**Kick-off: air-driven oil lubrication pump with its own tank**

Builders of conveyors and machine tools want a wall-mounted unit that sends one measured shot of oil to a line of metering valves on chains, gears and slideways. Compressed air is always there. The machine control can spare only one switched air line and one input for low oil.

**Oil**
- At least 4 cm³ per air pulse, delivered within 4 s; ready again 15 s later.
- At least 35 bar at 6 bar of air, and never above 80 bar at 8 bar. Air may sag to 3 bar; the shot must still be complete.
- Between pulses the line must settle at 0.5 to 1.5 bar, so that the valves reload and the line stays full.
- Mineral oil, 15 to 1,000 cSt; hall at -5 to 40 °C, with dust and splashes.

**Tank**
- At least 5 litres usable per fill, level visible from the front.
- Low-oil warning with at least half a litre left to pump.

**Fitting**
- Four M10 wall bolts, 296 mm apart across and 200 mm up.
- At most 360 mm wide, 420 mm high and 180 mm from the wall; at most 8.5 kg dry, for one fitter.
- It must bear 300 N from someone leaning on it.
- ISO 228 ports: air G1/8, oil G1/4 for 8 mm tube, gauge G1/8, drain G3/8. Cable plug to EN 175301-803 form A, 24 V.

**Business**
- 1,000 a year, works cost below 180 euros.
- We have machining, sheet-metal, welding and coating shops. Regular suppliers cover forgings, castings, extrusions, stampings, plastics, rubber, springs, grinding, plating, printed parts and catalogue hardware.

**Design reasoning**

**What one air pulse has to do**

One pulse must push out a fixed shot, shut the way back to the tank and, once the air is gone, open it again. Two cases set the size: 35 bar of oil from 6 bar of air, and no more than 80 bar from 8 bar. The structural case is a 300 N push on whatever sticks out.

**A large piston on a small plunger**

A 48 mm air piston drives a 15.95 mm plunger through 25 mm. The areas are 1,810 and 200 mm², a ratio of 9:1. The plunger displaces 200 × 25 = 5.0 cm³; the vent valve takes 0.1, which leaves 4.9 cm³ for the line.

At 6 bar the air gives 1,085 N. Spring and seals take about 235 N at the end of the stroke, so the oil reaches 850 / 200 = 4.2 MPa, or 42 bar. With the same spring and seals, a 40 mm piston would reach only 26 bar. A 63 mm piston at 8 bar would pass 110 bar and need a relief valve. With 48 mm the most is (1,448 - 83) / 200 = 6.8 MPa, or 68 bar, even without seal drag. The area ratio is the pressure limit, and I rate the oil side at 70 bar.

The return spring gives 83 N fitted and 198 N at full stroke. It must beat about 37 N of seal drag and at most 20 N of suction. At 3 bar the air still gives 543 N, so the stroke completes if the line asks for less than about 14 bar.

**Pump lying under the tank**

The pump is 199 mm long over its screw heads and end plug. Stood upright below the tank it would make the unit about 480 mm high, against the 420 allowed. Lying down, it stays within the width of the back plate, and oil runs down into it.

Inside, the tank measures 236 × 138 mm, so 6.5 litres stand 200 mm deep. The 320 mm back plate takes the given bolts in 11 mm holes.

**Emptying the line without a second signal**

An electric dump valve would need an output that the control doesn't have, so the pump's own pressure works the vent. A 9.95 mm shuttle moves 1.5 mm and presses a 6 mm ball onto its seat. The ball seals on a 4.24 mm circle of 14 mm², against the shuttle's 78 mm². Line pressure therefore can't lift the ball during delivery.

The delivery ball opens at 1.1 bar, which puts about 9 N on the shuttle first. When the plunger returns, the line lifts the vent ball and empties to the tank. That ball's spring holds 0.9 N, and 0.9 / 14 gives about 0.6 bar; with the ball wide open it is 0.9 bar.

**One block whose drillings need no extra plugs**

The pump block is 105 × 35 × 75 mm, milled from 6061-T6 bar and hard anodised. A casting would still need every bore drilled, and would risk porosity between passages. Each passage starts in a port or seal seat, so none needs a plug of its own. The widest pressure room is the G1/2 valve port, 21 mm across with 7 mm of wall at its side: 7 × 21 / (2 × 7) = 10.5 MPa.

The delivery passage leaves from the room round the suction ball, above the plunger, so air goes out first. The plunger stops 1 mm short of the chamber's end to keep the dead room small. The 4 mm suction drilling costs less than 0.02 bar when 1,000 cSt oil refills the chamber in 10 s; the gaps round the balls will cost more.

**An air cylinder that comes apart safely**

The barrel is gravity die cast in A356. Turned from solid bar, most of the metal would become chips, which works against the cost aim. Die casting asks for 1° of draft on the wall and stock on the bore, which is then turned and honed. Head, cover and piston are machined from 6061.

The cover's M5 × 25 screws engage by 17 mm. As they come out, the spring eases from 83 N to about 5 N before the cover is free. Ribs under the flange give those threads their depth.

The plunger is 42CrMo4, hardened, ground and chromed, because it slides through an O-ring under full pressure. Shuttle and vent seat are turned from quenched and tempered 42CrMo4. Suction seat and ball stop are brass.

**A thin tank with a thick spot**

Front, floor and top rim are one folded 2 mm sheet. Separate plates would add two oil-tight seams of 236 mm each. Two sides and a 3 mm back plate close the box. In 3 mm sheet, wrap, sides and lid would add about 1.6 kg and bring the unit to 8.9 kg, over the limit.

The floor alone is too limber for the leaning load. Pushed down at its cover, the pump pries about the block's far end, and the near screw pair sees up to 300 × 191 / 95 = 600 N. A 130 × 80 × 5 mm pad welded on the floor spreads that. Block and floor meet metal to metal, with an O-ring squeezed 25% round each of the six holes.

**Filling, seeing and warning**

The lid carries a moulded polypropylene neck and cap, a strainer basket and a float switch. The tank breathes through a groove in the neck, hooded by the cap. Clinch standoffs hold the lid 2 mm off the rim and so set the squeeze of its 3 mm sponge gasket.

The suction gauze starts 15 mm above the floor, higher than the drain's sill. The float reaches its lower collar with about 1 litre still above the gauze's lower edge.

The sight tube's bosses sit 212 mm apart, close to floor and rim, because the elbows hide 22 mm at each end. The tube therefore shows oil from 36 to 204 mm deep, and a full tank stands at 200. With 184 mm between the bosses only 140 mm would show, or 4.6 litres, and the top 0.3 litre of a full tank would be out of sight.

**What we buy**

Balls, O-rings, screws, DIN 908 plugs, sealing rings, guide ring, breather, both strainers, fittings, float switch and cable plug come from catalogues. Springs are coiled to our sizes.

**Order of assembly**

1. Press the standoffs into the wrap; weld on pad, bosses, sides and back plate; leak test and coat, with the block's and washers' seats masked.
2. Fit the suction, vent and delivery valves to the block, then its plugs, bleed screw and outlet union.
3. Screw the plunger to the piston. Fit plunger seal, head and barrel to the block, then spring and piston, and draw the cover down.
4. Raise the pump under the tank on its six O-rings and screw it down from inside.
5. Add drain plug, elbows and sight tube, then gasket and equipped lid, strainer, cap and cable plug.

**Check against the brief**

- Shot of 4 cm³: met, 4.9.
- 35 bar at 6 bar of air: met by calculation, 42 in the chamber and 41 past the delivery ball. Limit of 80 bar: met, 68.
- Complete shot at 3 bar: open. Only about 14 bar then gets past the delivery ball, and the brief doesn't say what the line asks for. The buyer must tell us; if it is more, the pump needs a larger air piston and a relief valve.
- 4 s delivery, 15 s reset, thick cold oil, dust and splashes: to be tested.
- Line at 0.5 to 1.5 bar: not shown yet. I calculate 0.6 to 0.9, but without the shuttle ring's drag. That must be tested, since at 1.5 bar the line pushes with only 0.15 × 14 = 2 N. If the ring sticks, its groove must be deeper.
- 5 litres usable: met, 6.0 from a 6.5 litre fill. Level visible: met for the 5 litres asked for, since the tube shows 6.5 - 1.2 = 5.3 litres from a full tank down. The last 0.7 litre of usable oil is out of sight; by then the float switch has given its warning.
- Warning with half a litre left: met, about 1 litre.
- Size: met, 320 × 375 × 163 mm against 360 × 420 × 180. Dry mass: met, about 7.3 kg against 8.5.
- 300 N: to be tested. I estimate 115 MPa in the floor, half its yield, and 0.3 mm of sink at the cover.
- Wall bolts, ports and cable plug: met, with holes 296 × 200 mm apart, G1/8 for air and gauge, G1/4 for oil, G3/8 for the drain, and form A at 24 V.
- Cost: not costed, so the 180 euros aren't shown. Shop times and suppliers' prices at 1,000 a year must be added up before release. The cast barrel, folded wrap and catalogue plugs serve it.

Still open: I estimate that a dry pump compresses air 3.25:1 and needs 3.1:1, so self-priming is marginal and must be tested; the bleed screw is there to help. If that isn't enough, the room round the suction ball must shrink.

Weak spots I accept: The drain leaves about a quarter of a litre. Taking the pump off means draining the tank and opening the lid, because its screws are inside.

design.py (build123d, millimetres) builds the pieces and their assembly, and ends with product, the parts list, where each made piece names the folder of its shop programs. Its other words: bodies: what moves as one, the first standing still; joins: how the copies of a body hold; joints: a tree, each at 0 in the pose drawn; flexible: thin and springy; stops: copies that meet at the end of a range; springs: their two ends; order: each copy with the way it comes from, and how far; show: about six seconds of the product at work; stands: false if it is held, hung or bolted down; mounted: what a wall, door or bench holds; yearly: how many are made in a year; spec: the ratings, loads, sizes and flows of such a product; fills: oil, gas, sand, potting or vacuum in a vessel, not drawn. Part 1 of 2:

FILE: design.py
"""Air-driven single-stroke oil lubrication pump under a steel tank for 6.5 litres."""
from collections import namedtuple
from math import cos, radians, sin, sqrt, tan

from build123d import *


UP = (Align.CENTER, Align.CENTER, Align.MIN)
DOWN = (Align.CENTER, Align.CENTER, Align.MAX)

# Threads; the G sizes are pipe threads to ISO 228
Thread = namedtuple("Thread", "d pitch drill angle", defaults=[60])
M3, M5, M6 = Thread(3, 0.5, 2.5), Thread(5, 0.8, 4.2), Thread(6, 1, 5)
M20F, M40F, M50F = Thread(20, 1.5, 18.5), Thread(40, 1.5, 38.5), Thread(50, 1.5, 48.5)
G18, G14 = Thread(9.73, 0.907, 8.8, 55), Thread(13.16, 1.337, 11.8, 55)
G38, G12 = Thread(16.66, 1.337, 15.25, 55), Thread(20.96, 1.814, 19, 55)
CAP_THREAD = Thread(42, 3, 39)
CLEAR_M5, CLEAR_M6 = 5.5, 6.6

# Tank
TANK_W, TANK_D, TANK_H = 240, 140, 245
SHEET, BEND_R = 2, 2
PLATE_W, PLATE_T, PLATE_CLIP = 320, 3, 10
WALL_HOLE, WALL_PITCH = 11, (296, 200)  # for M10 wall bolts
PAD, PAD_T, PAD_R, PAD_WELL, PAD_PLAY = (130, 80), 5, 15, 30, 0.4  # stiffens the floor over the pump; its well takes a socket spanner
OPENING, OPENING_R = (190, 88), 10
STANDOFF_D, STANDOFF_L, BOSS_PLAY = 7.1, 4, 0.2  # the lid is screwed down on six clinch standoffs
DRAIN_X, DRAIN_Z = -92, 18
DRAIN_BOSS, DRAIN_SPIGOT = (24, 7), (20, 6)  # diameter, length; G3/8 port
SIGHT_X, SIGHT_PITCH = 84, 212  # the elbows hide 22 at each end; the rest shows a full tank and over 5 litres below it
SIGHT_BOSS, SIGHT_SPIGOT = (20, 8), (14, SHEET)  # G1/8 port inside the wall
TUBE_D, TUBE_WALL, TUBE_PLAY = 6, 1, 0.5
ELBOW_GAP, ELBOW_OUT = 1.5, 12.5  # wall to collar, so that the taper thread can tighten; collar to tube
ELBOW_SEAT, ELBOW_LEG = 8, 22  # corner to the tube's seat, and to the leg's end
GASKET_T, GASKET_GAP, GASKET_HOLE = 3, STANDOFF_L - SHEET, 7.5  # as cut, as squeezed, holes

# Lid and what it carries
LID, LID_R = (224, 122), 5
LID_SCREWS = [(x, y) for x in (-105, 0, 105) for y in (-54, 54)]
FILLER_X, SWITCH_X = 53, -53
FILLER_HOLE, SWITCH_HOLE = M40F.d + 0.5, M20F.d + 0.5
NECK_FLANGE, NECK_UP, NECK_DOWN, NECK_BORE = (48, 2), 12, 10, (33, 34)  # threads and bore
NECK_VENT, NECK_VENT_R, NECK_NOTCH = 3, 18.5, 1  # the tank breathes over the neck's rim and down a groove, hooded by the cap
LUGS, LUG_R, LUG_W, LUG_H, LUG_PLAY = 4, 21.5, 5, 2.6, 0.25  # keep the neck from turning with the cap
FLAT_SEAL_T, FLAT_SEAL_GAP = 1, 0.8  # rubber rings under neck and switch: as bought, as squeezed
CAP_D, CAP_H, CAP_TOP, CAP_R, CAP_LIP = 47, 11, 2, 2, (48.5, 1.5)
CAP_DOGS, CAP_DOG_R, CAP_DOG = 6, 23, (3, 0.8)  # notches by which the mould holds the cap while its core unscrews
STRAINER_D, STRAINER_RIM, MOULD_FILLET = 33.5, (37, 1), 0.5  # the neck centres the basket, and its rim clears the cap's thread
PLUG_A, SWITCH_HEAD, PLUG_H, BLADE_PITCH = 28, 7, 26, 18  # EN 175301-803 form A
STEM_D, STEM_L, FLOAT_D, FLOAT_H, FLOAT_TRAVEL, COLLAR = 8, 220, 18, 25, 12, 2

# Pump block: x from the cylinder's face, z from its underside
BLOCK_L, BLOCK_W, BLOCK_H, BLOCK_X = 105, 35, 75, -70
AXIS_Z, SHUTTLE_Z, DELIVERY_Z = 21, 30, 55
SUCTION_X, OUTLET_X = 44, 83
RETURN_X, RETURN_Y = 66, 7.5
GAUGE_X, GAUGE_Z, BLEED_Z = 93, 12, 42
FLOOR_SCREWS = [(x, y) for x in (10, 80) for y in (-10, 10)]
FLOOR_HOLES = [(SUCTION_X, 0, 24), (RETURN_X, RETURN_Y, 5)] + [(x, y, CLEAR_M6) for x, y in FLOOR_SCREWS]
HEAD_PCD = 30
LABEL, LABEL_T, LABEL_R, LABEL_X, LABEL_Z = (39, 45), 0.2, 2, 34, 29

# Ports: thread, depth that the tap's tip reaches (full thread ends two pitches short), depth drilled
Port = namedtuple("Port", "thread tapped drilled")
SUCTION_PORT, OUTLET_PORT, GAUGE_PORT = Port(G14, 14, 23.5), Port(G14, 15.25, 17.5), Port(G18, 9, 10.5)
SHUTTLE_PORT, DELIVERY_PORT = Port(G12, 19, 26), Port(G38, 15.5, 18)
FILTER_PORT, BLEED_PORT = Port(G18, 9, 10.5), Port(M6, 11, 12.5)
FLOOR_TAP, HEAD_TAP, COVER_TAP, PLUNGER_TAP = Port(M6, 17.5, 19.5), Port(M5, 14, 17), Port(M5, 19, 20.5), Port(M6, 13, 16)
# Rooms and passages in the block: diameter, depth from their face
PLUNGER_BORE, GLAND = (16, 48), (20.2, 6.3)
VENT_BORE, VENT_ROOM, SHUTTLE_BORE, FEED = (16, 35), (14, 43), (10, 52), (5, 58)
SUCTION_SEAL, SMALL_SEAL = (30.2, 1.5), (11.2, 1.5)  # seats of the rings under the floor, one round each of its holes
SPRING_POCKET, SUCTION_WAY, SUCTION_OFFSET = (5.5, 31.5), (4, 23), 3.75  # the open ball lies on the pocket's rim, and the oil passes beside it
DELIVERY_ROOM, DELIVERY_WAY = (7.5, 33), (4.5, 56)
RETURN_WAY, RISER, BLEED_WAY = (4, BLOCK_H - SHUTTLE_Z), (5, 53), (3, BLOCK_W / 2)
DRILL_POINT = 140  # ends the suction way
SEAL_LEAD, SEAL_LEAD_ANGLE = 0.6, 30  # on each bore that an O-ring enters
GAUGE_WAY, GAUGE_TILT, GAUGE_SWING, GAUGE_OFFSET = (3, 23), 25, 30, 2.5  # slanted, into the outlet

# Air cylinder: 48 on 16 gives 9:1; a stroke sweeps 5 cm3, of which 0.1 move the shuttle and 4.9 are delivered
BORE, STROKE = 48, 25
BARREL_D, BARREL_L, DRAFT = 56, 70, 1
FLANGE_D, FLANGE_T, COVER_T, COVER_PCD, COVER_SCREWS = 76, 8, 8, 65, 6
RIB_W, RIB_L, RIB_DRAFT, RIB_SLOPE, RIB_FILLET, CAST_FILLET = 10, 18, 3, 60, 2, 1.5
COVER_SEAL, BORE_LEAD = (54.2, 1.55), 2  # seat of the 50 x 2 ring
COVER_SPIGOT, COVER_RECESS = (47.9, 3), (40, 1.5)
BARREL_THREAD, RELIEF_W, BARREL_RELIEF, HEAD_RELIEF = 10, 3, 50.4, 47.6
HEAD_W, HEAD_T, HEAD_R = 57, 8, 12
HEAD_SPIGOT, HEAD_PILOT = 16, 47.96  # the pilot centres the barrel by its bore
HEAD_NOSE, HEAD_BORE, HEAD_RECESS, HEAD_SINK = (20.15, 3), 16.1, 43, 11.2
BREATHER, BREATHER_WAY, BREATHER_R, BREATHER_FILTER = (5, 10), (2.5, 4), 20, 3  # the spring's room breathes and drains under the head
PISTON_D, PISTON_CUP, CROWN = 47.4, 40, 11
PISTON_L = BARREL_L - COVER_SPIGOT[1] - HEAD_SPIGOT - STROKE
# Grooves: diameter, place, width
Groove = namedtuple("Groove", "d z w")
PISTON_GROOVE = Groove(42.7, 3.5, 4)  # squeezes the greased 42 x 3 ring by 12%
GUIDE_GROOVE, GUIDE_RING = Groove(44.8, 14, 4.2), (1.5, 4)  # the ring keeps the piston off the bore
PISTON_SINK, PISTON_SEAT = (12, 4.5), (16.05, 2)
PLUNGER_D, PLUNGER_L, PLUNGER_LEAD = 15.95, 88, 2  # it fills the chamber to within 1, so that the pump primes itself
PLUNGER_AF, PLUNGER_FLATS = 14, (19, 8)  # spanner flats between the piston's skirt and the length that enters the head
LEAD_ANGLE, EDGE, THREAD_LEAD, SHUTTLE_EDGE = 20, 0.5, 1, 0.8

# Valves. Chamber pressure on the shuttle's head holds the residual ball on a seat of under a fifth of its area;
# once the plunger returns, the line lifts the ball and empties to the tank, down to what the ball's spring keeps
SHUTTLE_D, SHUTTLE_HEAD, SHUTTLE_STEM, SHUTTLE_TRAVEL = 9.95, 9, 4, 1.5
SHUTTLE_GROOVE, SHUTTLE_CUP = Groove(7.4, 2.5, 2.1), (3.5, 120)  # for the 7 x 1.5 ring; the cup's mouth and angle
VENT_D, VENT_LAND, VENT_TAIL, VENT_PLAY = 15.95, 8, 10, 0.5  # line pressure keeps the vent seat on its shoulder
VENT_GROOVE, VENT_CUP = Groove(13.6, 2.5, 2.1), (4.6, 90)  # for the 13 x 1.5 ring; the seat's mouth and angle
BALL_ROOM, VENT_WAY, VENT_CROSS = (7.5, 6), 4, 3.5
STOP_HEAD, STOP_STEM = (15, 6.5), (4, 9)
SEAT_AF, SEAT_HEX, SEAT_THREAD, SEAT_L = 19, 12, 12, 17.5
SEAT_BORE, SEAT_NOSE, SEAT_RELIEF = 6, 11.3, (11, 2.5)
SUCTION_BALL, CHECK_BALL = 8, 6
RING_T, THIN_RING_T = 1.5, 1
# Screw plugs to DIN 908: thread, its length, head, head's height, key, depth of its socket
Plug = namedtuple("Plug", "thread length head height key socket")
PLUG_18, PLUG_38, PLUG_12 = Plug(G18, 8, 14, 3, 5, 5), Plug(G38, 12, 22, 3, 8, 7.5), Plug(G12, 14, 26, 4, 10, 7.5)
UNION_L = 15.5

# Places in the product
BLOCK_Z = FLANGE_D / 2 - AXIS_Z
TANK_Z = BLOCK_Z + BLOCK_H
LID_Z = TANK_Z + TANK_H + GASKET_GAP
LID_TOP = LID_Z + SHEET
FRONT = -TANK_D / 2
SIGHT_ZS = [(TANK_H + side * SIGHT_PITCH) / 2 for side in (-1, 1)]
FRONT_HOLES = [(DRAIN_X, DRAIN_Z, DRAIN_SPIGOT[0] + BOSS_PLAY)] + [(SIGHT_X, z, SIGHT_SPIGOT[0] + BOSS_PLAY) for z in SIGHT_ZS]
TUBE_L = SIGHT_PITCH - 2 * (ELBOW_SEAT + TUBE_PLAY)
FLOAT_Z = LID_TOP + FLAT_SEAL_GAP - STEM_L + COLLAR + FLOAT_TRAVEL  # afloat, against its upper collar


def perch(ball, hole):
    """How far a ball's centre stands from the rim of a hole that it sits in."""
    return sqrt(ball**2 - hole**2) / 2


def nest(ball, mouth, angle):
    """How far a ball's centre stands from the mouth of a countersink that it sits in."""
    return (ball - mouth * cos(radians(angle / 2))) / 2 / sin(radians(angle / 2))


# Places along the block
BARREL_X = -HEAD_T - BARREL_L
PISTON_X = BARREL_X + COVER_SPIGOT[1]
SHUTTLE_X, VENT_X = BLOCK_L - SHUTTLE_BORE[1], BLOCK_L - VENT_BORE[1]
END_PLUG_X, DELIVERY_PLUG_X = (BLOCK_L + RING_T - plug.length for plug in (PLUG_12, PLUG_38))
VENT_L = END_PLUG_X - VENT_PLAY - VENT_X
RESIDUAL_BALL_X = VENT_X + BALL_ROOM[1] - nest(CHECK_BALL, *VENT_CUP)
SHUTTLE_L = RESIDUAL_BALL_X - nest(CHECK_BALL, *SHUTTLE_CUP) - SHUTTLE_TRAVEL - SHUTTLE_X
DELIVERY_BALL_X = BLOCK_L - DELIVERY_ROOM[1] + perch(CHECK_BALL, DELIVERY_WAY[0])
STOP_X = DELIVERY_PLUG_X - STOP_HEAD[1]
DELIVERY_LIFT = round(STOP_X - STOP_STEM[1] - DELIVERY_BALL_X - CHECK_BALL / 2, 2)
SUCTION_Z = BLOCK_H - SUCTION_SEAL[1]
RIM_Z, POCKET_Z = SUCTION_Z - SUCTION_PORT.drilled, SUCTION_Z - SPRING_POCKET[1]
SUCTION_BALL_Z = SUCTION_Z + RING_T - SEAT_L - perch(SUCTION_BALL, SEAT_BORE)
SUCTION_LIFT = round(SUCTION_BALL_Z - RIM_Z - perch(SUCTION_BALL, SPRING_POCKET[0]), 2)

# Coil springs: wire, outside, active coils, free length, fitted length
Spring = namedtuple("Spring", "wire outer coils free fitted")


def ball_spring(wire, outer, coils, free, ball, span):
    """A spring that stands on a ball; span reaches from the ball's centre to the spring's far end."""
    return Spring(wire, outer, coils, free, span - perch(ball, outer - 2 * wire))


RETURN_SPRING = Spring(3.2, 38, 5.5, 74, -HEAD_T - PISTON_X - CROWN)  # 83 to 198 N; the cover's screws let it down to 5 N
SUCTION_SPRING = ball_spring(0.4, 5, 12, 11, SUCTION_BALL, SUCTION_BALL_Z - POCKET_Z)  # opens at 0.1 bar
DELIVERY_SPRING = ball_spring(0.5, 6, 12, 18, CHECK_BALL, STOP_X - DELIVERY_BALL_X)  # opens at 1.1 bar, so that the shuttle moves first
RESIDUAL_SPRING = ball_spring(0.4, 5.2, 8, 13, CHECK_BALL, RESIDUAL_BALL_X - SHUTTLE_X - SHUTTLE_HEAD)  # keeps 0.6 to 0.9 bar

FACING = {"left": (-1, 0, 0), "right": (1, 0, 0), "front": (0, -1, 0), "top": (0, 0, 1), "bottom": (0, 0, -1)}
# Drillings of the block: face, mouth, port, further steps
DRILLINGS = [
    ("left", (0, 0, AXIS_Z), None, [GLAND, PLUNGER_BORE]),  # pump chamber
    *[("left", (0, HEAD_PCD / 2 * cos(radians(a)), AXIS_Z + HEAD_PCD / 2 * sin(radians(a))), HEAD_TAP, []) for a in range(45, 360, 90)],
    ("right", (BLOCK_L, 0, SHUTTLE_Z), SHUTTLE_PORT, [VENT_BORE, VENT_ROOM, SHUTTLE_BORE, FEED]),  # vent valve; its shuttle is fed from the chamber
    ("right", (BLOCK_L, 0, DELIVERY_Z), DELIVERY_PORT, [DELIVERY_ROOM, DELIVERY_WAY]),  # delivery valve, fed from the chamber's highest point
    ("top", (SUCTION_X, 0, BLOCK_H), None, [SUCTION_SEAL]),
    ("top", (SUCTION_X, 0, SUCTION_Z), SUCTION_PORT, [SPRING_POCKET]),  # suction valve
    ("top", (SUCTION_X + SUCTION_OFFSET, 0, RIM_Z), None, [SUCTION_WAY]),  # suction valve to chamber
    ("top", (RETURN_X, RETURN_Y, BLOCK_H), None, [SMALL_SEAL, RETURN_WAY]),  # vent valve to tank
    *[("top", (x, y, BLOCK_H), None, [SMALL_SEAL]) for x, y in FLOOR_SCREWS],
    *[("top", (x, y, BLOCK_H - SMALL_SEAL[1]), FLOOR_TAP, []) for x, y in FLOOR_SCREWS],
    ("bottom", (OUTLET_X, 0, 0), OUTLET_PORT, [RISER]),  # oil outlet, G1/4 port; the riser passes the vent valve
    ("front", (GAUGE_X, -BLOCK_W / 2, GAUGE_Z), GAUGE_PORT, []),  # gauge, G1/8 port
    ("front", (OUTLET_X, -BLOCK_W / 2, BLEED_Z), BLEED_PORT, [BLEED_WAY]),  # bleeds the riser
]
# Bores that an O-ring enters: face, mouth, diameter
SEAL_BORES = [("left", (0, 0, AXIS_Z), GLAND[0]),
              ("right", (BLOCK_L - SHUTTLE_PORT.drilled, 0, SHUTTLE_Z), VENT_BORE[0]),
              ("right", (BLOCK_L - VENT_ROOM[1], 0, SHUTTLE_Z), SHUTTLE_BORE[0])]
GAUGE_SIDE = Vector(-cos(radians(GAUGE_SWING)), 0, sin(radians(GAUGE_SWING)))
GAUGE_FROM = Vector(GAUGE_X, -BLOCK_W / 2, GAUGE_Z) - GAUGE_SIDE * GAUGE_OFFSET
GAUGE_ALONG = GAUGE_SIDE * sin(radians(GAUGE_TILT)) + Vector(0, cos(radians(GAUGE_TILT)), 0)
LEAD = tan(radians(LEAD_ANGLE))


def sink(d, depth):
    """A flat-bottomed hole below each current location."""
    Cylinder(d / 2, depth, align=DOWN, mode=Mode.SUBTRACT)


def tap(port):
    """A tapped hole below each current location."""
    sink(port.thread.d, port.tapped)
    sink(port.thread.drill, port.drilled)


def groove(size):
    """The section of a groove round the z axis."""
    with BuildSketch(Plane.XZ, mode=Mode.PRIVATE) as section:
        with Locations((size.d / 2, size.z)):
            Rectangle(size.w, size.w, align=Align.MIN)
    return section.sketch


def under(z=0):
    """The location from which a hole goes up from height z."""
    return Locations(Pos(0, 0, z) * Rot(180, 0, 0))


def hexagon(af, z, height, mode=Mode.ADD):
    """A hexagonal prism standing on height z."""
    with BuildSketch(Plane.XY.offset(z), mode=Mode.PRIVATE) as section:
        RegularPolygon(af / 2, 6, major_radius=False)
    extrude(section.sketch, amount=height, mode=mode)


def rims(part, z):
    """The circular edges at height z, smallest first."""
    return part.edges().filter_by(GeomType.CIRCLE).filter_by_position(Axis.Z, z - 0.01, z + 0.01).sort_by(SortBy.RADIUS)


# Tank: origin in the middle of its lower front edge
def make_tank_wrap():
    """Top rim, front and floor, bent from one sheet."""
    with BuildPart() as wrap:
        with BuildSketch(Plane.YZ) as section:
            Rectangle(TANK_D, TANK_H, align=Align.MIN)
            fillet(section.vertices().group_by(Axis.X)[0], BEND_R + SHEET)
            with Locations((TANK_D, TANK_H / 2)):
                RectangleRounded(2 * (TANK_D - SHEET), TANK_H - 2 * SHEET, BEND_R, mode=Mode.SUBTRACT)
        extrude(amount=TANK_W / 2 - SHEET, both=True)
        with BuildSketch(Plane.XY.offset(TANK_H)):
            with Locations((0, TANK_D / 2)):
                RectangleRounded(*OPENING, OPENING_R)
                with Locations(*LID_SCREWS):
                    Circle(STANDOFF_D / 2)
        extrude(amount=-SHEET, mode=Mode.SUBTRACT)
        with BuildSketch():
            for x, y, d in FLOOR_HOLES:
                with Locations((BLOCK_X + x, TANK_D / 2 + y)):
                    Circle(d / 2)
        extrude(amount=SHEET, mode=Mode.SUBTRACT)
        with BuildSketch(Plane.XZ):
            for x, z, d in FRONT_HOLES:
                with Locations((x, z)):
                    Circle(d / 2)
        extrude(amount=-SHEET, mode=Mode.SUBTRACT)
    return wrap.part


def make_floor_pad():
    """Lies on the floor, with the holes over those of the block."""
    with BuildPart() as pad:
        with BuildSketch():
            with Locations((BLOCK_L / 2, 0)):
                RectangleRounded(*PAD, PAD_R)
            for x, y, d in FLOOR_HOLES:
                with Locations((x, y)):
                    Circle((d + PAD_PLAY) / 2, mode=Mode.SUBTRACT)
            with Locations((SUCTION_X, 0)):
                Circle(PAD_WELL / 2, mode=Mode.SUBTRACT)
        extrude(amount=PAD_T)
    return pad.part


def make_tank_side():
    with BuildPart() as side:
        with BuildSketch() as outline:
            Rectangle(TANK_D, TANK_H, align=Align.MIN)
            fillet(outline.vertices().group_by(Axis.X)[0], BEND_R + SHEET)
        extrude(amount=SHEET)
    return side.part


def make_back_plate():
    with BuildPart() as plate:
        with BuildSketch() as outline:
            Rectangle(PLATE_W, TANK_H)
            chamfer(outline.vertices(), PLATE_CLIP)
            with GridLocations(*WALL_PITCH, 2, 2):
                Circle(WALL_HOLE / 2, mode=Mode.SUBTRACT)
        extrude(amount=PLATE_T)
    return plate.part


def boss(body, spigot, thread):
    """A weld-in boss, tapped through; its shoulder lies on z = 0."""
    with BuildPart() as part:
        Cylinder(body[0] / 2, body[1], align=UP)
        chamfer(rims(part, body[1]), EDGE)
        Cylinder(spigot[0] / 2, spigot[1], align=DOWN)
        Hole(thread.d / 2)
    return part.part


def make_drain_boss():
    return boss(DRAIN_BOSS, DRAIN_SPIGOT, G38)


def make_sight_boss():
    return boss(SIGHT_BOSS, SIGHT_SPIGOT, G18)


def make_sight_tube():
    with BuildPart() as tube:
        Cylinder(TUBE_D / 2, TUBE_L, align=UP)
        Hole(TUBE_D / 2 - TUBE_WALL)
    return tube.part


def make_lid():
    with BuildPart() as lid:
        with BuildSketch():
            RectangleRounded(*LID, LID_R)
            with Locations(*LID_SCREWS):
                Circle(CLEAR_M5 / 2, mode=Mode.SUBTRACT)
            for x, d in (FILLER_X, FILLER_HOLE), (SWITCH_X, SWITCH_HOLE):
                with Locations((x, 0)):
                    Circle(d / 2, mode=Mode.SUBTRACT)
            with Locations((FILLER_X, 0)), PolarLocations(0, LUGS):
                Rectangle(LUG_R + LUG_PLAY, LUG_W + 2 * LUG_PLAY, align=(Align.MIN, Align.CENTER), mode=Mode.SUBTRACT)
        extrude(amount=SHEET)
    return lid.part


def make_lid_gasket():
    with BuildPart() as gasket:
        with BuildSketch():
            RectangleRounded(*LID, LID_R)
            RectangleRounded(*OPENING, OPENING_R, mode=Mode.SUBTRACT)
            with Locations(*LID_SCREWS):
                Circle(GASKET_HOLE / 2, mode=Mode.SUBTRACT)
        extrude(amount=GASKET_T)
    return gasket.part


def make_label():
    with BuildPart() as label:
        with BuildSketch():
            RectangleRounded(*LABEL, LABEL_R)
        extrude(amount=LABEL_T)
    return label.part


def make_filler_neck():
    """Its flange is sealed to the lid; the cap's thread is above, the lock nut's below."""
    with BuildPart() as neck:
        Cylinder(NECK_FLANGE[0] / 2, NECK_FLANGE[1], align=UP)
        Cylinder(CAP_THREAD.d / 2, NECK_UP, align=UP)
        fillet(rims(neck, NECK_FLANGE[1])[0], MOULD_FILLET)
        Cylinder(M40F.d / 2, NECK_DOWN, align=DOWN)
        with BuildSketch():
            with PolarLocations(LUG_R - LUG_W / 2, LUGS):
                Rectangle(LUG_W, LUG_W)
        extrude(amount=-LUG_H, taper=DRAFT)
        with Locations((0, 0, -NECK_DOWN)):
            Cone(NECK_BORE[0] / 2, NECK_BORE[1] / 2, NECK_DOWN + NECK_UP, align=UP, mode=Mode.SUBTRACT)
        for r, z in (NECK_VENT_R, NECK_FLANGE[1] + MOULD_FILLET), (0, NECK_UP - NECK_NOTCH):
            with Locations((0, r, z)):
                Box(NECK_VENT, CAP_D, NECK_UP, align=(Align.CENTER, Align.MIN, Align.MIN), mode=Mode.SUBTRACT)
    return neck.part


def make_filler_cap():
    with BuildPart() as cap:
        with BuildSketch():
            Circle(CAP_D / 2)
        extrude(amount=CAP_H, taper=DRAFT)
        fillet(rims(cap, CAP_H), CAP_R)
        Cylinder(CAP_LIP[0] / 2, CAP_LIP[1], align=UP)
        with under():
            sink(CAP_THREAD.d, CAP_H - CAP_TOP)
        fillet(rims(cap, CAP_H - CAP_TOP), MOULD_FILLET)
        with PolarLocations(CAP_DOG_R, CAP_DOGS):
            Box(CAP_DOG[0], *CAP_DOG, align=(Align.MAX, Align.CENTER, Align.MIN), mode=Mode.SUBTRACT)
    return cap.part


def make_pump_block():
    with BuildPart() as block:
        Box(BLOCK_L, BLOCK_W, BLOCK_H, align=(Align.MIN, Align.CENTER, Align.MIN))
        for face, mouth, port, steps in DRILLINGS:
            with Locations(Plane(mouth, z_dir=FACING[face])):
                if port:
                    tap(port)
                for step in steps:
                    sink(*step)
        for face, mouth, d in SEAL_BORES:
            with Locations(Plane(mouth, z_dir=FACING[face])):
                Cone(d / 2, d / 2 + SEAL_LEAD, SEAL_LEAD / tan(radians(SEAL_LEAD_ANGLE)), align=DOWN, mode=Mode.SUBTRACT)
        with Locations((SUCTION_X + SUCTION_OFFSET, 0, RIM_Z - SUCTION_WAY[1])):
            Cone(0, SUCTION_WAY[0] / 2, SUCTION_WAY[0] / 2 / tan(radians(DRILL_POINT / 2)), align=DOWN, mode=Mode.SUBTRACT)
        with Locations(Plane(GAUGE_FROM, z_dir=-GAUGE_ALONG)):
            sink(*GAUGE_WAY)
    return block.part


# Pieces of the air cylinder: z points the way of the delivery stroke
def make_cylinder_head():
    """Joins barrel and block; its nose centres it and keeps the plunger's seal in."""
    with BuildPart() as head:
        with BuildSketch() as flange:
            Rectangle(HEAD_W, HEAD_W / 2, align=(Align.CENTER, Align.MIN))
            fillet(flange.vertices().group_by(Axis.Y)[-1], HEAD_R)
            Circle(HEAD_W / 2)
        extrude(amount=-HEAD_T)
        Cylinder(HEAD_NOSE[0] / 2, HEAD_NOSE[1], align=UP)
        chamfer(rims(head, HEAD_NOSE[1]), EDGE / 2)
        Cylinder(HEAD_RELIEF / 2, HEAD_T + RELIEF_W, align=DOWN)
        with Locations((0, 0, -HEAD_T - RELIEF_W)):
            Cylinder(M50F.d / 2, BARREL_THREAD - RELIEF_W, align=DOWN)
            chamfer(rims(head, -HEAD_T - BARREL_THREAD), THREAD_LEAD)
            Cylinder(HEAD_PILOT / 2, HEAD_SPIGOT - RELIEF_W, align=DOWN)
        chamfer(rims(head, -HEAD_T - HEAD_SPIGOT), EDGE)
        with under(-HEAD_T - HEAD_SPIGOT):
            sink(HEAD_RECESS, HEAD_SPIGOT)
        Hole(HEAD_BORE / 2)
        with under(-HEAD_T), PolarLocations(HEAD_PCD / 2, 4, 45):
            CounterSinkHole(CLEAR_M5 / 2, HEAD_SINK / 2, HEAD_T, 90)
        with Locations(Plane((0, -HEAD_W / 2, -HEAD_T / 2), z_dir=(0, -1, 0))):
            sink(*BREATHER)
        with under(-HEAD_T), Locations((0, BREATHER_R)):
            sink(*BREATHER_WAY)
    return head.part


def barrel_outside(flange=FLANGE_D):
    """The barrel as the die forms it: flange, drafted wall and a rib for each cover screw."""
    with BuildPart() as barrel:
        with BuildSketch(Plane.XY.offset(FLANGE_T)):
            with PolarLocations(COVER_PCD / 2 - RIB_W / 2, COVER_SCREWS):
                SlotOverall(2 * RIB_W, RIB_W)
        extrude(amount=RIB_L, taper=RIB_DRAFT)
        with Locations((0, 0, FLANGE_T + RIB_L)):
            Cone(BARREL_D / 2 + RIB_L * tan(radians(RIB_SLOPE)), BARREL_D / 2, RIB_L, align=DOWN, mode=Mode.INTERSECT)
        with Locations((0, 0, FLANGE_T)):
            Cone(BARREL_D / 2 + (BARREL_L - FLANGE_T) * tan(radians(DRAFT)), BARREL_D / 2, BARREL_L - FLANGE_T, align=UP, rotation=(0, 0, 30))
        wall = barrel.faces().sort_by(SortBy.AREA)[-1]
        fillet(wall.edges().filter_by_position(Axis.Z, FLANGE_T + 1, FLANGE_T + RIB_L), RIB_FILLET)
        Cylinder(FLANGE_D, FLANGE_T, align=UP)
        fillet([edge for wire in barrel.faces().filter_by(Plane.XY).sort_by(Axis.Z)[1].inner_wires() for edge in wire.edges()], CAST_FILLET)
        Cylinder(flange / 2, BARREL_L, align=UP, mode=Mode.INTERSECT)
    return barrel.part


def make_cylinder():
    with BuildPart() as barrel:
        add(barrel_outside())
        Hole(BORE / 2)
        with under():
            sink(*COVER_SEAL)
        with Locations((0, 0, COVER_SEAL[1])):
            Cone(BORE / 2 + BORE_LEAD * LEAD, BORE / 2, BORE_LEAD, align=UP, mode=Mode.SUBTRACT)
        with Locations((0, 0, BARREL_L)):
            sink(M50F.d, BARREL_THREAD)
        with Locations((0, 0, BARREL_L - BARREL_THREAD)):
            sink(BARREL_RELIEF, RELIEF_W)
        with under(), PolarLocations(COVER_PCD / 2, COVER_SCREWS):
            tap(COVER_TAP)
    return barrel.part


def make_end_cover():
    with BuildPart() as cover:
        Cylinder(FLANGE_D / 2, COVER_T, align=DOWN)
        chamfer(rims(cover, -COVER_T), EDGE)
        Cylinder(COVER_SPIGOT[0] / 2, COVER_SPIGOT[1], align=UP)
        chamfer(rims(cover, COVER_SPIGOT[1]), EDGE)
        with Locations((0, 0, COVER_SPIGOT[1])):
            sink(*COVER_RECESS)
        Hole(G18.d / 2)  # air inlet, G1/8 port
        with PolarLocations(COVER_PCD / 2, COVER_SCREWS):
            Hole(CLEAR_M5 / 2)
    return cover.part


def make_piston():
    """A cup: the spring lies in it, and its skirt ends the stroke."""
    with BuildPart() as piston:
        Cylinder(PISTON_D / 2, PISTON_L, align=UP)
        chamfer(rims(piston, 0) + rims(piston, PISTON_L), EDGE)
        for size in PISTON_GROOVE, GUIDE_GROOVE:
            revolve(groove(size), Axis.Z, mode=Mode.SUBTRACT)
        with Locations((0, 0, PISTON_L)):
            sink(PISTON_CUP, PISTON_L - CROWN)
        with Locations((0, 0, CROWN)):
            sink(*PISTON_SEAT)
        with under():
            sink(*PISTON_SINK)
        Hole(CLEAR_M6 / 2)
    return piston.part


def make_plunger():
    with BuildPart() as plunger:
        Cylinder(PLUNGER_D / 2, PLUNGER_L - PLUNGER_LEAD, align=UP)
        chamfer(rims(plunger, 0), EDGE)
        with Locations((0, 0, PLUNGER_L - PLUNGER_LEAD)):
            Cone(PLUNGER_D / 2, PLUNGER_D / 2 - PLUNGER_LEAD * LEAD, PLUNGER_LEAD, align=UP)
        with under():
            tap(PLUNGER_TAP)
        with Locations((0, 0, PLUNGER_FLATS[0])), PolarLocations(PLUNGER_AF / 2, 2):
            Box(PLUNGER_D, PLUNGER_D, PLUNGER_FLATS[1], align=(Align.MIN, Align.CENTER, Align.MIN), mode=Mode.SUBTRACT)
    return plunger.part


def make_shuttle():
    """A sealed piston; the cup in its stem presses the residual ball onto the vent seat."""
    with BuildPart() as shuttle:
        Cylinder(SHUTTLE_D / 2, SHUTTLE_HEAD, align=UP)
        chamfer(rims(shuttle, 0), SHUTTLE_EDGE)
        revolve(groove(SHUTTLE_GROOVE), Axis.Z, mode=Mode.SUBTRACT)
        Cylinder(SHUTTLE_STEM / 2, SHUTTLE_L, align=UP)
        with Locations((0, 0, SHUTTLE_L)):
            Cone(0, SHUTTLE_CUP[0] / 2, SHUTTLE_CUP[0] / 2 / tan(radians(SHUTTLE_CUP[1] / 2)), align=DOWN, mode=Mode.SUBTRACT)
    return shuttle.part


def make_vent_seat():
    """Parts the line from the tank's return; the residual ball lies in its mouth, and its tail ends at the end plug."""
    with BuildPart() as seat:
        Cylinder(VENT_D / 2, VENT_LAND, align=UP)
        chamfer(rims(seat, 0), EDGE / 2)
        revolve(groove(VENT_GROOVE), Axis.Z, mode=Mode.SUBTRACT)
        Cylinder(VENT_TAIL / 2, VENT_L, align=UP)
        with under():
            sink(*BALL_ROOM)
        with under(BALL_ROOM[1]):
            CounterSinkHole(VENT_WAY / 2, VENT_CUP[0] / 2, VENT_L, VENT_CUP[1])
        with Locations(Plane.XZ.location * Pos(0, OUTLET_X - VENT_X)):
            Hole(VENT_CROSS / 2)
    return seat.part


def make_ball_stop():
    """Guides the delivery spring and limits its ball's lift; its head fills the room before the plug."""
    with BuildPart() as stop:
        Cylinder(STOP_HEAD[0] / 2, STOP_HEAD[1], align=UP)
        Cylinder(STOP_STEM[0] / 2, STOP_STEM[1], align=DOWN)
        chamfer(rims(stop, -STOP_STEM[1]), EDGE)
    return stop.part


def make_suction_seat():
    """G1/4 male; the ball shuts against its nose, and the filter stands in a G1/8 port in its top."""
    with BuildPart() as seat:
        Cylinder(SEAT_RELIEF[0] / 2, SEAT_RELIEF[1], align=DOWN)
        with Locations((0, 0, -SEAT_RELIEF[1])):
            Cylinder(G14.d / 2, SEAT_THREAD - SEAT_RELIEF[1], align=DOWN)
            chamfer(rims(seat, -SEAT_THREAD), (G14.d - SEAT_NOSE) / 2)
            Cylinder(SEAT_NOSE / 2, SEAT_L - SEAT_RELIEF[1], align=DOWN)
        hexagon(SEAT_AF, 0, SEAT_HEX)
        with Locations((0, 0, SEAT_HEX)):
            tap(FILTER_PORT)
        Hole(SEAT_BORE / 2)
    return seat.part


def ring(bore, outside, height):
    with BuildPart() as part:
        Cylinder(outside / 2, height, align=UP)
        Hole(bore / 2)
    return part.part


def coil(spring):
    return ring(spring.outer - 2 * spring.wire, spring.outer, spring.fitted)


def make_return_spring():
    return coil(RETURN_SPRING)


def make_suction_spring():
    return coil(SUCTION_SPRING)


def make_delivery_spring():
    return coil(DELIVERY_SPRING)


def make_residual_spring():
    return coil(RESIDUAL_SPRING)


# Bought parts
def make_ball(d):
    with BuildPart() as ball:
        Sphere(d / 2)
    return ball.part


def make_o_ring(bore, cord):
    with BuildPart() as o_ring:
        Torus((bore + cord) / 2, cord / 2)
    return o_ring.part


def make_button_screw(d, length):
    head, height, key = {5: (9.5, 2.75, 3), 6: (10.5, 3.3, 4)}[d]
    with BuildPart() as screw:
        with BuildSketch(Plane.XZ):
            with BuildLine():
                Polyline((0.2 * head, height), (0, height), (0, -length), (d / 2, -length), (d / 2, 0), (head / 2, 0), (head / 2, 0.4))
                RadiusArc((head / 2, 0.4), (0.2 * head, height), -0.55 * head)
            make_face()
        revolve(axis=Axis.Z)
        hexagon(key, 1, height, Mode.SUBTRACT)
    return screw.part


def make_cap_screw(d, length, head, height, key, socket):
    with BuildPart() as screw:
        Cylinder(head / 2, height, align=UP)
        Cylinder(d / 2, length, align=DOWN)
        hexagon(key, height - socket, socket, Mode.SUBTRACT)
    return screw.part


def make_head_screw():
    with BuildPart() as screw:
        Cone(M5.d / 2, HEAD_SINK / 2, (HEAD_SINK - M5.d) / 2, align=DOWN)
        Cylinder(M5.d / 2, 20, align=DOWN)
        hexagon(3, -2, 2, Mode.SUBTRACT)
    return screw.part


def make_plug(plug):
    return make_cap_screw(plug.thread.d, *plug[1:])


def make_guide_ring():
    """Split, so that it opens over the piston."""
    with BuildPart() as band:
        add(ring(GUIDE_GROOVE.d, GUIDE_GROOVE.d + 2 * GUIDE_RING[0], GUIDE_RING[1]))
        with Locations((0, GUIDE_GROOVE.d / 2)):
            Box(1.5, 10, 10, mode=Mode.SUBTRACT)
    return band.part


def make_breather():
    # Sintered bronze; its pores are drawn as holes
    with BuildPart() as plug:
        Cylinder((BREATHER[0] + 0.05) / 2, BREATHER_FILTER, align=DOWN)
        with PolarLocations(1.2, 3):
            Hole(0.75)
    return plug.part


def make_lock_nut(thread, af, height):
    with BuildPart() as nut:
        hexagon(af, 0, height)
        Hole(thread.d / 2)
    return nut.part


def make_union():
    """G1/4 male, with nut and ferrule for an 8 mm line."""
    # Body, nut and ferrule are drawn as one piece
    with BuildPart() as union:
        Cylinder(G14.d / 2, 11, align=DOWN)
        Cylinder(6.5, UNION_L, align=UP)
        hexagon(17, 0, 4.5)
        hexagon(17, 6, 8)
        with Locations((0, 0, UNION_L)):
            sink(8, 12)
        Hole(3)
    return union.part


def make_elbow():
    """R1/8 male along -z; nut and ferrule for the 6 mm tube along +y."""
    # Body, nut and ferrule are drawn as one piece, and the taper thread as a straight one
    leg = Plane((0, 0, ELBOW_OUT), x_dir=(1, 0, 0), z_dir=(0, 1, 0))
    with BuildPart() as nut:
        Cylinder(7, ELBOW_LEG - 8, align=UP)
        chamfer(nut.edges().filter_by(GeomType.CIRCLE), 1.2)
        hexagon(12, 0, ELBOW_LEG, Mode.INTERSECT)
    with BuildPart() as elbow:
        Cylinder(G18.d / 2, 7.5, align=DOWN)
        Cylinder(7, 4, align=UP)
        Cylinder(5, ELBOW_OUT, align=UP)
        with Locations(leg):
            Sphere(5.2)
            Cylinder(4.8, ELBOW_LEG, align=UP)
        with Locations(leg.offset(6)):
            add(nut.part)
        with Locations(leg.offset(ELBOW_LEG)):
            sink(TUBE_D, ELBOW_LEG - ELBOW_SEAT)
            sink(4, ELBOW_LEG)
        with Locations((0, 0, ELBOW_OUT + 2.5)):
            sink(5, ELBOW_OUT + 10)
    return elbow.part


def make_filter():
    """G1/8 male; its gauze stands above the drain's sill."""
    # The gauze is drawn as windows
    with BuildPart() as cage:
        Cylinder(G18.d / 2, 7, align=DOWN)
        hexagon(14, 0, 4)
        with Locations((0, 0, 4)):
            Cylinder(10, 22, align=UP)
        with Locations((0, 0, 5)):
            Cylinder(9, 20, align=UP, mode=Mode.SUBTRACT)
            sink(6, 12)
            with PolarLocations(9, 6):
                Box(4, 6, 20, align=UP, mode=Mode.SUBTRACT)
    return cage.part


def make_strainer():
    # A gauze basket; the gauze is drawn as windows
    with BuildPart() as basket:
        Cone(14, STRAINER_D / 2, 70, align=DOWN)
        Cylinder(STRAINER_RIM[0] / 2, STRAINER_RIM[1], align=UP)
        with Locations((0, 0, STRAINER_RIM[1])):
            Cone(13, STRAINER_D / 2 - 1, 70, align=DOWN, mode=Mode.SUBTRACT)
        with Locations((0, 0, -46)), PolarLocations(15, 8):
            Box(6, 7, 40, mode=Mode.SUBTRACT)
    return basket.part


def blades(play=0):
    """Form A contacts, standing on each current location."""
    with GridLocations(BLADE_PITCH, 0, 2, 1):
        Box(0.8 + play, 6.3 + play, 11 + play, align=UP, mode=Mode.SUBTRACT if play else Mode.ADD)
    with Locations((0, BLADE_PITCH / 2 + 1)):
        Box(6.3 + play, 0.8 + play, 12 + play, align=UP, mode=Mode.SUBTRACT if play else Mode.ADD)


def make_level_switch():
    """Head with the form A contacts, and the stem that holds the reed."""
    with BuildPart() as switch:
        with BuildSketch():
            RectangleRounded(PLUG_A, PLUG_A, 3)
        extrude(amount=SWITCH_HEAD)
        Cylinder(M20F.d / 2, 10, align=DOWN)
        Cylinder(STEM_D / 2, STEM_L, align=DOWN)
        with Locations((0, 0, -STEM_L), (0, 0, -STEM_L + COLLAR + FLOAT_H + FLOAT_TRAVEL)):
            Cylinder(6, COLLAR, align=UP)
        with Locations((0, 0, SWITCH_HEAD)):
            blades()
            sink(M3.d, 9)
    return switch.part


def make_level_plug():
    """Ribbed form A plug; the user's cable enters its gland from the left."""
    gland = Plane((-PLUG_A / 2, 0, 16), z_dir=(-1, 0, 0))
    with BuildPart() as plug:
        with BuildSketch():
            RectangleRounded(PLUG_A - 1, PLUG_A - 1, 2.5)
        extrude(amount=PLUG_H)
        fillet(plug.edges().group_by(Axis.Z)[-1], 1)
        with BuildSketch():
            RectangleRounded(PLUG_A + 1.5, PLUG_A + 1.5, 3)
        extrude(amount=3)
        with BuildSketch(*[Plane.XY.offset(z) for z in range(5, PLUG_H - 2, 3)]):
            RectangleRounded(PLUG_A, PLUG_A, 3)
        extrude(amount=1.8)
        with Locations(gland.offset(-1)):
            Cylinder(9, 13, align=UP)
        with Locations(gland.offset(11)):
            Cylinder(9.75, 4, align=UP)
        with Locations(gland.offset(15)):
            sink(8, 10)
            with PolarLocations(9, 8):
                Box(4, 1.5, 5, mode=Mode.SUBTRACT)
        blades(0.2)
        with Locations((0, 0, PLUG_H)):
            CounterBoreHole(1.7, 3.25, 3)
    return plug.part


def thread(kind, male, start, end):
    """A listed thread along the piece's z."""
    return {"male": male, "d": kind.d, "pitch": kind.pitch, "from": [0, 0, start], "to": [0, 0, end]}


CAP_THREADS = [thread(CAP_THREAD, False, 0, CAP_H - CAP_TOP)]
NECK_THREADS = [thread(CAP_THREAD, True, NECK_FLANGE[1], NECK_UP), thread(M40F, True, -NECK_DOWN, -FLAT_SEAL_GAP - SHEET)]

if __name__ == "__main__":
    tank = Pos(0, FRONT, TANK_Z)
    pump = Pos(BLOCK_X, 0, BLOCK_Z)
    on_lid = Pos(0, 0, LID_TOP)
    forward, flip = Plane.XZ.location, Rot(180, 0, 0)

    def along(x, z=AXIS_Z):
        return pump * Pos(x, 0, z) * Plane.YZ.location

    def front(x, z):
        return pump * Pos(x, -BLOCK_W / 2, z) * forward

    def lift(z):
        return Pos(0, 0, z)

    drain = tank * Pos(DRAIN_X, 0, DRAIN_Z) * forward
    sights = [tank * Pos(SIGHT_X, 0, z) * forward for z in SIGHT_ZS]
    filler, switch = on_lid * Pos(FILLER_X, 0, FLAT_SEAL_GAP), on_lid * Pos(SWITCH_X, 0, FLAT_SEAL_GAP)
    suction, outlet = pump * Pos(SUCTION_X, 0, SUCTION_Z), pump * Pos(OUTLET_X, 0) * flip
    floor_screws = [Pos(BLOCK_X + x, y, TANK_Z + SHEET + PAD_T) for x, y in FLOOR_SCREWS]
    piston_screw = along(PISTON_X + PISTON_SINK[1]) * flip
    side, sight_boss, elbow, standoff = make_tank_side(), make_sight_boss(), make_elbow(), ring(M5.d, STANDOFF_D, STANDOFF_L)
    ring_6, ring_14, washer = ring(6.2, 10, THIN_RING_T), ring(13.2, 18, RING_T), ring(5.3, 10, 1)
    lid_screw, cover_screw, head_screw = make_button_screw(5, 8), make_button_screw(5, 25), make_head_screw()
    floor_screw, plug_38, check_ball = make_cap_screw(6, 25, 10, 6, 5, 3.3), make_plug(PLUG_38), make_ball(CHECK_BALL)
    floor_washer, small_seal, under_seal = ring(6.4, 12, 1.6), make_o_ring(7, 2), lift(-(FLAT_SEAL_GAP + FLAT_SEAL_T) / 2)

    assembly = Compound(children=[
        tank * make_tank_wrap(),  # Tank wrap-1
        Pos(BLOCK_X, 0, TANK_Z + SHEET) * make_floor_pad(),  # Floor pad-1
        *[tank * Pos(x, 0) * Plane.YZ.location * side for x in (-TANK_W / 2, TANK_W / 2 - SHEET)],  # Tank side
        tank * Pos(0, TANK_D + PLATE_T, TANK_H / 2) * forward * make_back_plate(),  # Back plate-1
        *[Pos(x, y, LID_Z - STANDOFF_L) * standoff for x, y in LID_SCREWS],  # Standoff
        drain * make_drain_boss(),  # Drain boss-1
        drain * lift(DRAIN_BOSS[1]) * ring(17, 21, RING_T),  # Drain ring-1
        drain * lift(DRAIN_BOSS[1] + RING_T) * plug_38,  # Drain plug-1
        *[place * lift(-SHEET) * flip * sight_boss for place in sights],  # Sight boss
        *[place * lift(ELBOW_GAP) * Rot(0, 0, turn) * elbow for place, turn in zip(sights, (0, 180))],  # Elbow
        tank * Pos(SIGHT_X, -ELBOW_GAP - ELBOW_OUT, (TANK_H - TUBE_L) / 2) * make_sight_tube(),  # Sight tube-1
        lift(LID_Z - (GASKET_GAP + GASKET_T) / 2) * make_lid_gasket(),  # Lid gasket-1
        lift(LID_Z) * make_lid(),  # Lid-1
        *[on_lid * Pos(x, y) * washer for x, y in LID_SCREWS],  # Lid washer
        *[on_lid * Pos(x, y, 1) * lid_screw for x, y in LID_SCREWS],  # Lid screw
        filler * under_seal * ring(44, NECK_FLANGE[0], FLAT_SEAL_T),  # Neck seal-1
        filler * make_filler_neck(),  # Filler neck-1
        filler * lift(-FLAT_SEAL_GAP - SHEET) * flip * make_lock_nut(M40F, 50, 7),  # Neck nut-1
        filler * lift(NECK_UP) * make_strainer(),  # Strainer-1
        filler * lift(NECK_UP + STRAINER_RIM[1] + CAP_TOP - CAP_H) * make_filler_cap(),  # Filler cap-1
        switch * under_seal * ring(M20F.d, 27, FLAT_SEAL_T),  # Switch seal-1
        switch * make_level_switch(),  # Level switch-1
        Pos(SWITCH_X, 0, FLOAT_Z) * ring(STEM_D + 0.6, FLOAT_D, FLOAT_H),  # Float-1
        switch * lift(-FLAT_SEAL_GAP - SHEET) * flip * make_lock_nut(M20F, 26, 6),  # Switch nut-1
        switch * lift(SWITCH_HEAD) * make_level_plug(),  # Level plug-1
        switch * lift(SWITCH_HEAD + PLUG_H - 3) * make_cap_screw(3, 30, 5.6, 2.4, 2, 1.2),  # Plug screw-1
        pump * make_pump_block(),  # Pump block-1
        pump * Pos(SUCTION_X, 0, BLOCK_H - SUCTION_SEAL[1] / 2) * make_o_ring(26, 2),  # Suction seal-1
        pump * Pos(RETURN_X, RETURN_Y, BLOCK_H - SMALL_SEAL[1] / 2) * small_seal,  # Return seal-1
        *[pump * Pos(x, y, BLOCK_H - SMALL_SEAL[1] / 2) * small_seal for x, y in FLOOR_SCREWS],  # Screw seal
        *[place * floor_washer for place in floor_screws],  # Floor washer
        *[place * lift(1.6) * floor_screw for place in floor_screws],  # Floor screw
        *[place * ring_6 for place in (front(OUTLET_X, BLEED_Z), piston_screw)],  # Sealing ring 6
        front(LABEL_X, LABEL_Z) * make_label(),  # Label-1
        front(OUTLET_X, BLEED_Z) * lift(THIN_RING_T) * make_button_screw(6, 10),  # Bleed screw-1
        front(GAUGE_X, GAUGE_Z) * ring(10, 14, THIN_RING_T),  # Gauge ring-1
        front(GAUGE_X, GAUGE_Z) * lift(THIN_RING_T) * make_plug(PLUG_18),  # Gauge plug-1
        *[place * ring_14 for place in (suction, outlet)],  # Sealing ring 14
        outlet * lift(RING_T) * make_union(),  # Outlet union-1
        suction * lift(RING_T) * make_suction_seat(),  # Suction seat-1
        suction * lift(RING_T + SEAT_HEX) * make_filter(),  # Suction filter-1
        pump * Pos(SUCTION_X, 0, SUCTION_BALL_Z) * make_ball(SUCTION_BALL),  # Suction ball-1
        pump * Pos(SUCTION_X, 0, POCKET_Z) * make_suction_spring(),  # Suction spring-1
        along(SHUTTLE_X, SHUTTLE_Z) * make_shuttle(),  # Shuttle-1
        along(SHUTTLE_X + SHUTTLE_GROOVE.z + SHUTTLE_GROOVE.w / 2, SHUTTLE_Z) * make_o_ring(7, 1.5),  # Shuttle seal-1
        along(SHUTTLE_X + SHUTTLE_HEAD, SHUTTLE_Z) * make_residual_spring(),  # Residual spring-1
        along(RESIDUAL_BALL_X, SHUTTLE_Z) * check_ball,  # Residual ball-1
        along(VENT_X, SHUTTLE_Z) * make_vent_seat(),  # Vent seat-1
        along(VENT_X + VENT_GROOVE.z + VENT_GROOVE.w / 2, SHUTTLE_Z) * make_o_ring(13, 1.5),  # Vent seal-1
        along(BLOCK_L, SHUTTLE_Z) * ring(21.2, 26, RING_T),  # End ring-1
        along(BLOCK_L + RING_T, SHUTTLE_Z) * make_plug(PLUG_12),  # End plug-1
        along(DELIVERY_BALL_X, DELIVERY_Z) * check_ball,  # Delivery ball-1
        along(STOP_X - DELIVERY_SPRING.fitted, DELIVERY_Z) * make_delivery_spring(),  # Delivery spring-1
        along(STOP_X, DELIVERY_Z) * make_ball_stop(),  # Ball stop-1
        along(BLOCK_L, DELIVERY_Z) * ring(17, 23, RING_T),  # Copper ring-1
        along(BLOCK_L + RING_T, DELIVERY_Z) * plug_38,  # Delivery plug-1
        along((HEAD_NOSE[1] + GLAND[1]) / 2) * make_o_ring(16, 2.5),  # Plunger seal-1
        along(0) * make_cylinder_head(),  # Cylinder head-1
        pump * Pos(-HEAD_T / 2, 0, AXIS_Z - HEAD_W / 2) * flip * make_breather(),  # Breather-1
        *[along(-HEAD_T) * place * flip * head_screw for place in PolarLocations(HEAD_PCD / 2, 4, 45)],  # Head screw
        along(BARREL_X) * make_cylinder(),  # Cylinder-1
        along(PISTON_X + CROWN) * make_return_spring(),  # Return spring-1
        along(PISTON_X) * make_piston(),  # Piston-1
        along(PISTON_X + PISTON_GROOVE.z + PISTON_GROOVE.w / 2) * make_o_ring(42, 3),  # Piston seal-1
        along(PISTON_X + GUIDE_GROOVE.z + (GUIDE_GROOVE.w - GUIDE_RING[1]) / 2) * make_guide_ring(),  # Guide ring-1
        along(PISTON_X + CROWN - PISTON_SEAT[1]) * make_plunger(),  # Plunger-1
        piston_screw * lift(THIN_RING_T) * make_button_screw(6, 16),  # Piston screw-1
        along(BARREL_X + COVER_SEAL[1] / 2) * make_o_ring(50, 2),  # Cover seal-1
        along(BARREL_X) * make_end_cover(),  # End cover-1
        *[along(BARREL_X - COVER_T) * place * flip * cover_screw for place in PolarLocations(COVER_PCD / 2, COVER_SCREWS)],  # Cover screw
    ])


def made(folder, material, finish, **more):
    return {"folder": folder, "material": material, "finish": finish, **more}


def bought(name, material, finish, *threads):
    return {"bought": name, "material": material, "finish": finish, "threads": list(threads)}


def screw_plug(size, plug, finish="zinc steel"):
    return bought(f"screw plug DIN 908 {size}", "steel", finish, thread(plug.thread, True, 0, -plug.length))


def sealing_ring(size, metal):
    return bought(f"sealing ring DIN 7603 A {size}, {metal}", metal, metal)


def copies(name, count):
    return [f"{name}-{n + 1}" for n in range(count)]


def at(x, z, y=0):
    """A point of the block, in the product."""
    return [BLOCK_X + x, y, BLOCK_Z + z]


def put(way, travel, *steps):
    """Steps of the order that come from one side; a name without a number is its first copy."""
    return [{"put": step if isinstance(step, list) else [step if step[0] == "@" else step + "-1"], "from": way, "travel": travel} for step in steps]


def slide(name, moves, point, axis, travel):
    return {"name": name, "type": "slide", "on": "frame", "moves": moves, "at": point, "axis": axis, "range": [0, travel], "holds_by": "load"}


LEFT, RIGHT, FORE, TOP, BOTTOM = (list(way) for way in FACING.values())
BACK = [0, 1, 0]
PAINT, ORANGE, GREY = "#14152b paint", "#f59a00 plastic", "#8a8088 plastic"
STEEL, ALUMINIUM = "mild steel S235", "aluminium 6061-T6"
LEVEL_SWITCH = "float level switch M20x1.5, reed 24 V 10 W, form A contacts"
OIL_IN, CHAMBER = at(SUCTION_X, BLOCK_H + SEAT_HEX), at(PLUNGER_BORE[1] - STROKE / 2, AXIS_Z)
OIL_OUT, OIL_BACK = at(OUTLET_X, -12), at(RETURN_X, BLOCK_H - 4, RETURN_Y)
BLOCK_THREADS = [
    {"male": False, "d": port.thread.d, "pitch": port.thread.pitch, "from": mouth, "to": tuple(Vector(mouth) - Vector(FACING[face]) * port.tapped)}
    for face, mouth, port, _ in DRILLINGS if port]

product = {
    "name": "Pneumatic oil lubrication pump",
    "yearly": 1000,
    "pieces": {
        "Tank wrap": made("tank_wrap", STEEL, PAINT),
        "Floor pad": made("floor_pad", STEEL, PAINT),
        "Tank side": made("tank_side", STEEL, PAINT),
        "Back plate": made("back_plate", STEEL, PAINT),
        "Drain boss": made("drain_boss", STEEL, PAINT),
        "Sight boss": made("sight_boss", STEEL, PAINT),
        "Sight tube": made("sight_tube", "PA12", "clear", flexible=True),
        "Lid": made("lid", STEEL, PAINT),
        "Lid gasket": made("lid_gasket", "foam", "black rubber"),  # closed-cell nitrile sponge
        "Label": made("label", "PET", "#ffd400 plastic"),
        "Filler neck": made("filler_neck", "PP", ORANGE, threads=NECK_THREADS),
        "Filler cap": made("filler_cap", "PP", ORANGE, threads=CAP_THREADS),
        "Pump block": made("pump_block", ALUMINIUM, "#14152b anodised", threads=BLOCK_THREADS),
        "Cylinder head": made("cylinder_head", ALUMINIUM, "#14152b anodised", threads=[thread(M50F, True, -HEAD_T - RELIEF_W, -HEAD_T - BARREL_THREAD)]),
        "Cylinder": made("cylinder", "aluminium A356", PAINT, threads=[thread(M50F, False, BARREL_L, BARREL_L - BARREL_THREAD)]),  # A356-T6
        "End cover": made("end_cover", ALUMINIUM, PAINT),
        "Piston": made("piston", ALUMINIUM, "grey anodised"),
        "Plunger": made("plunger", "alloy steel 42CrMo4", "chrome"),
        "Shuttle": made("shuttle", "alloy steel 42CrMo4", "steel"),
        "Vent seat": made("vent_seat", "alloy steel 42CrMo4", "steel"),
        "Ball stop": made("ball_stop", "brass C360", "brass"),
        "Suction seat": made("suction_seat", "brass C360", "brass", threads=[
            thread(G14, True, -SEAT_RELIEF[1], -SEAT_THREAD), thread(G18, False, SEAT_HEX, SEAT_HEX - FILTER_PORT.tapped)]),
        "Return spring": made("return_spring", "spring steel", "zinc steel"),
        "Suction spring": made("suction_spring", "spring steel", "steel"),
        "Delivery spring": made("delivery_spring", "spring steel", "steel"),
        "Residual spring": made("residual_spring", "spring steel", "steel"),
        "Standoff": {"bought": f"STANDOFF M5x{STANDOFF_L}"},
        "Lid washer": {"bought": "ISO7089 M5"},
        "Lid screw": {"bought": "ISO7380 M5x8", "finish": "zinc steel"},
        "Cover screw": {"bought": "ISO7380 M5x25", "finish": "blackened steel"},
        "Head screw": {"bought": "ISO10642 M5x20"},
        "Floor washer": {"bought": "ISO7089 M6"},
        "Floor screw": {"bought": "ISO4762 M6x25"},
        "Bleed screw": {"bought": "ISO7380 M6x10", "finish": "zinc steel"},
        "Piston screw": {"bought": "ISO7380 M6x16"},
        "Plug screw": {"bought": "ISO7045 M3x30"},  # its cross recess is drawn as a hexagon
        "Suction ball": {"bought": f"BALL {SUCTION_BALL}"},
        "Delivery ball": {"bought": f"BALL {CHECK_BALL}"},
        "Residual ball": {"bought": f"BALL {CHECK_BALL}"},
        "Plunger seal": {"bought": "ORING 16x2.5", "material": "rubber NBR"},
        "Piston seal": {"bought": "ORING 42x3", "material": "rubber NBR"},
        "Cover seal": {"bought": "ORING 50x2", "material": "rubber NBR"},
        "Suction seal": {"bought": "ORING 26x2", "material": "rubber NBR"},
        "Return seal": {"bought": "ORING 7x2", "material": "rubber NBR"},
        "Screw seal": {"bought": "ORING 7x2", "material": "rubber NBR"},
        "Shuttle seal": {"bought": "ORING 7x1.5", "material": "rubber NBR"},
        "Vent seal": {"bought": "ORING 13x1.5", "material": "rubber NBR"},
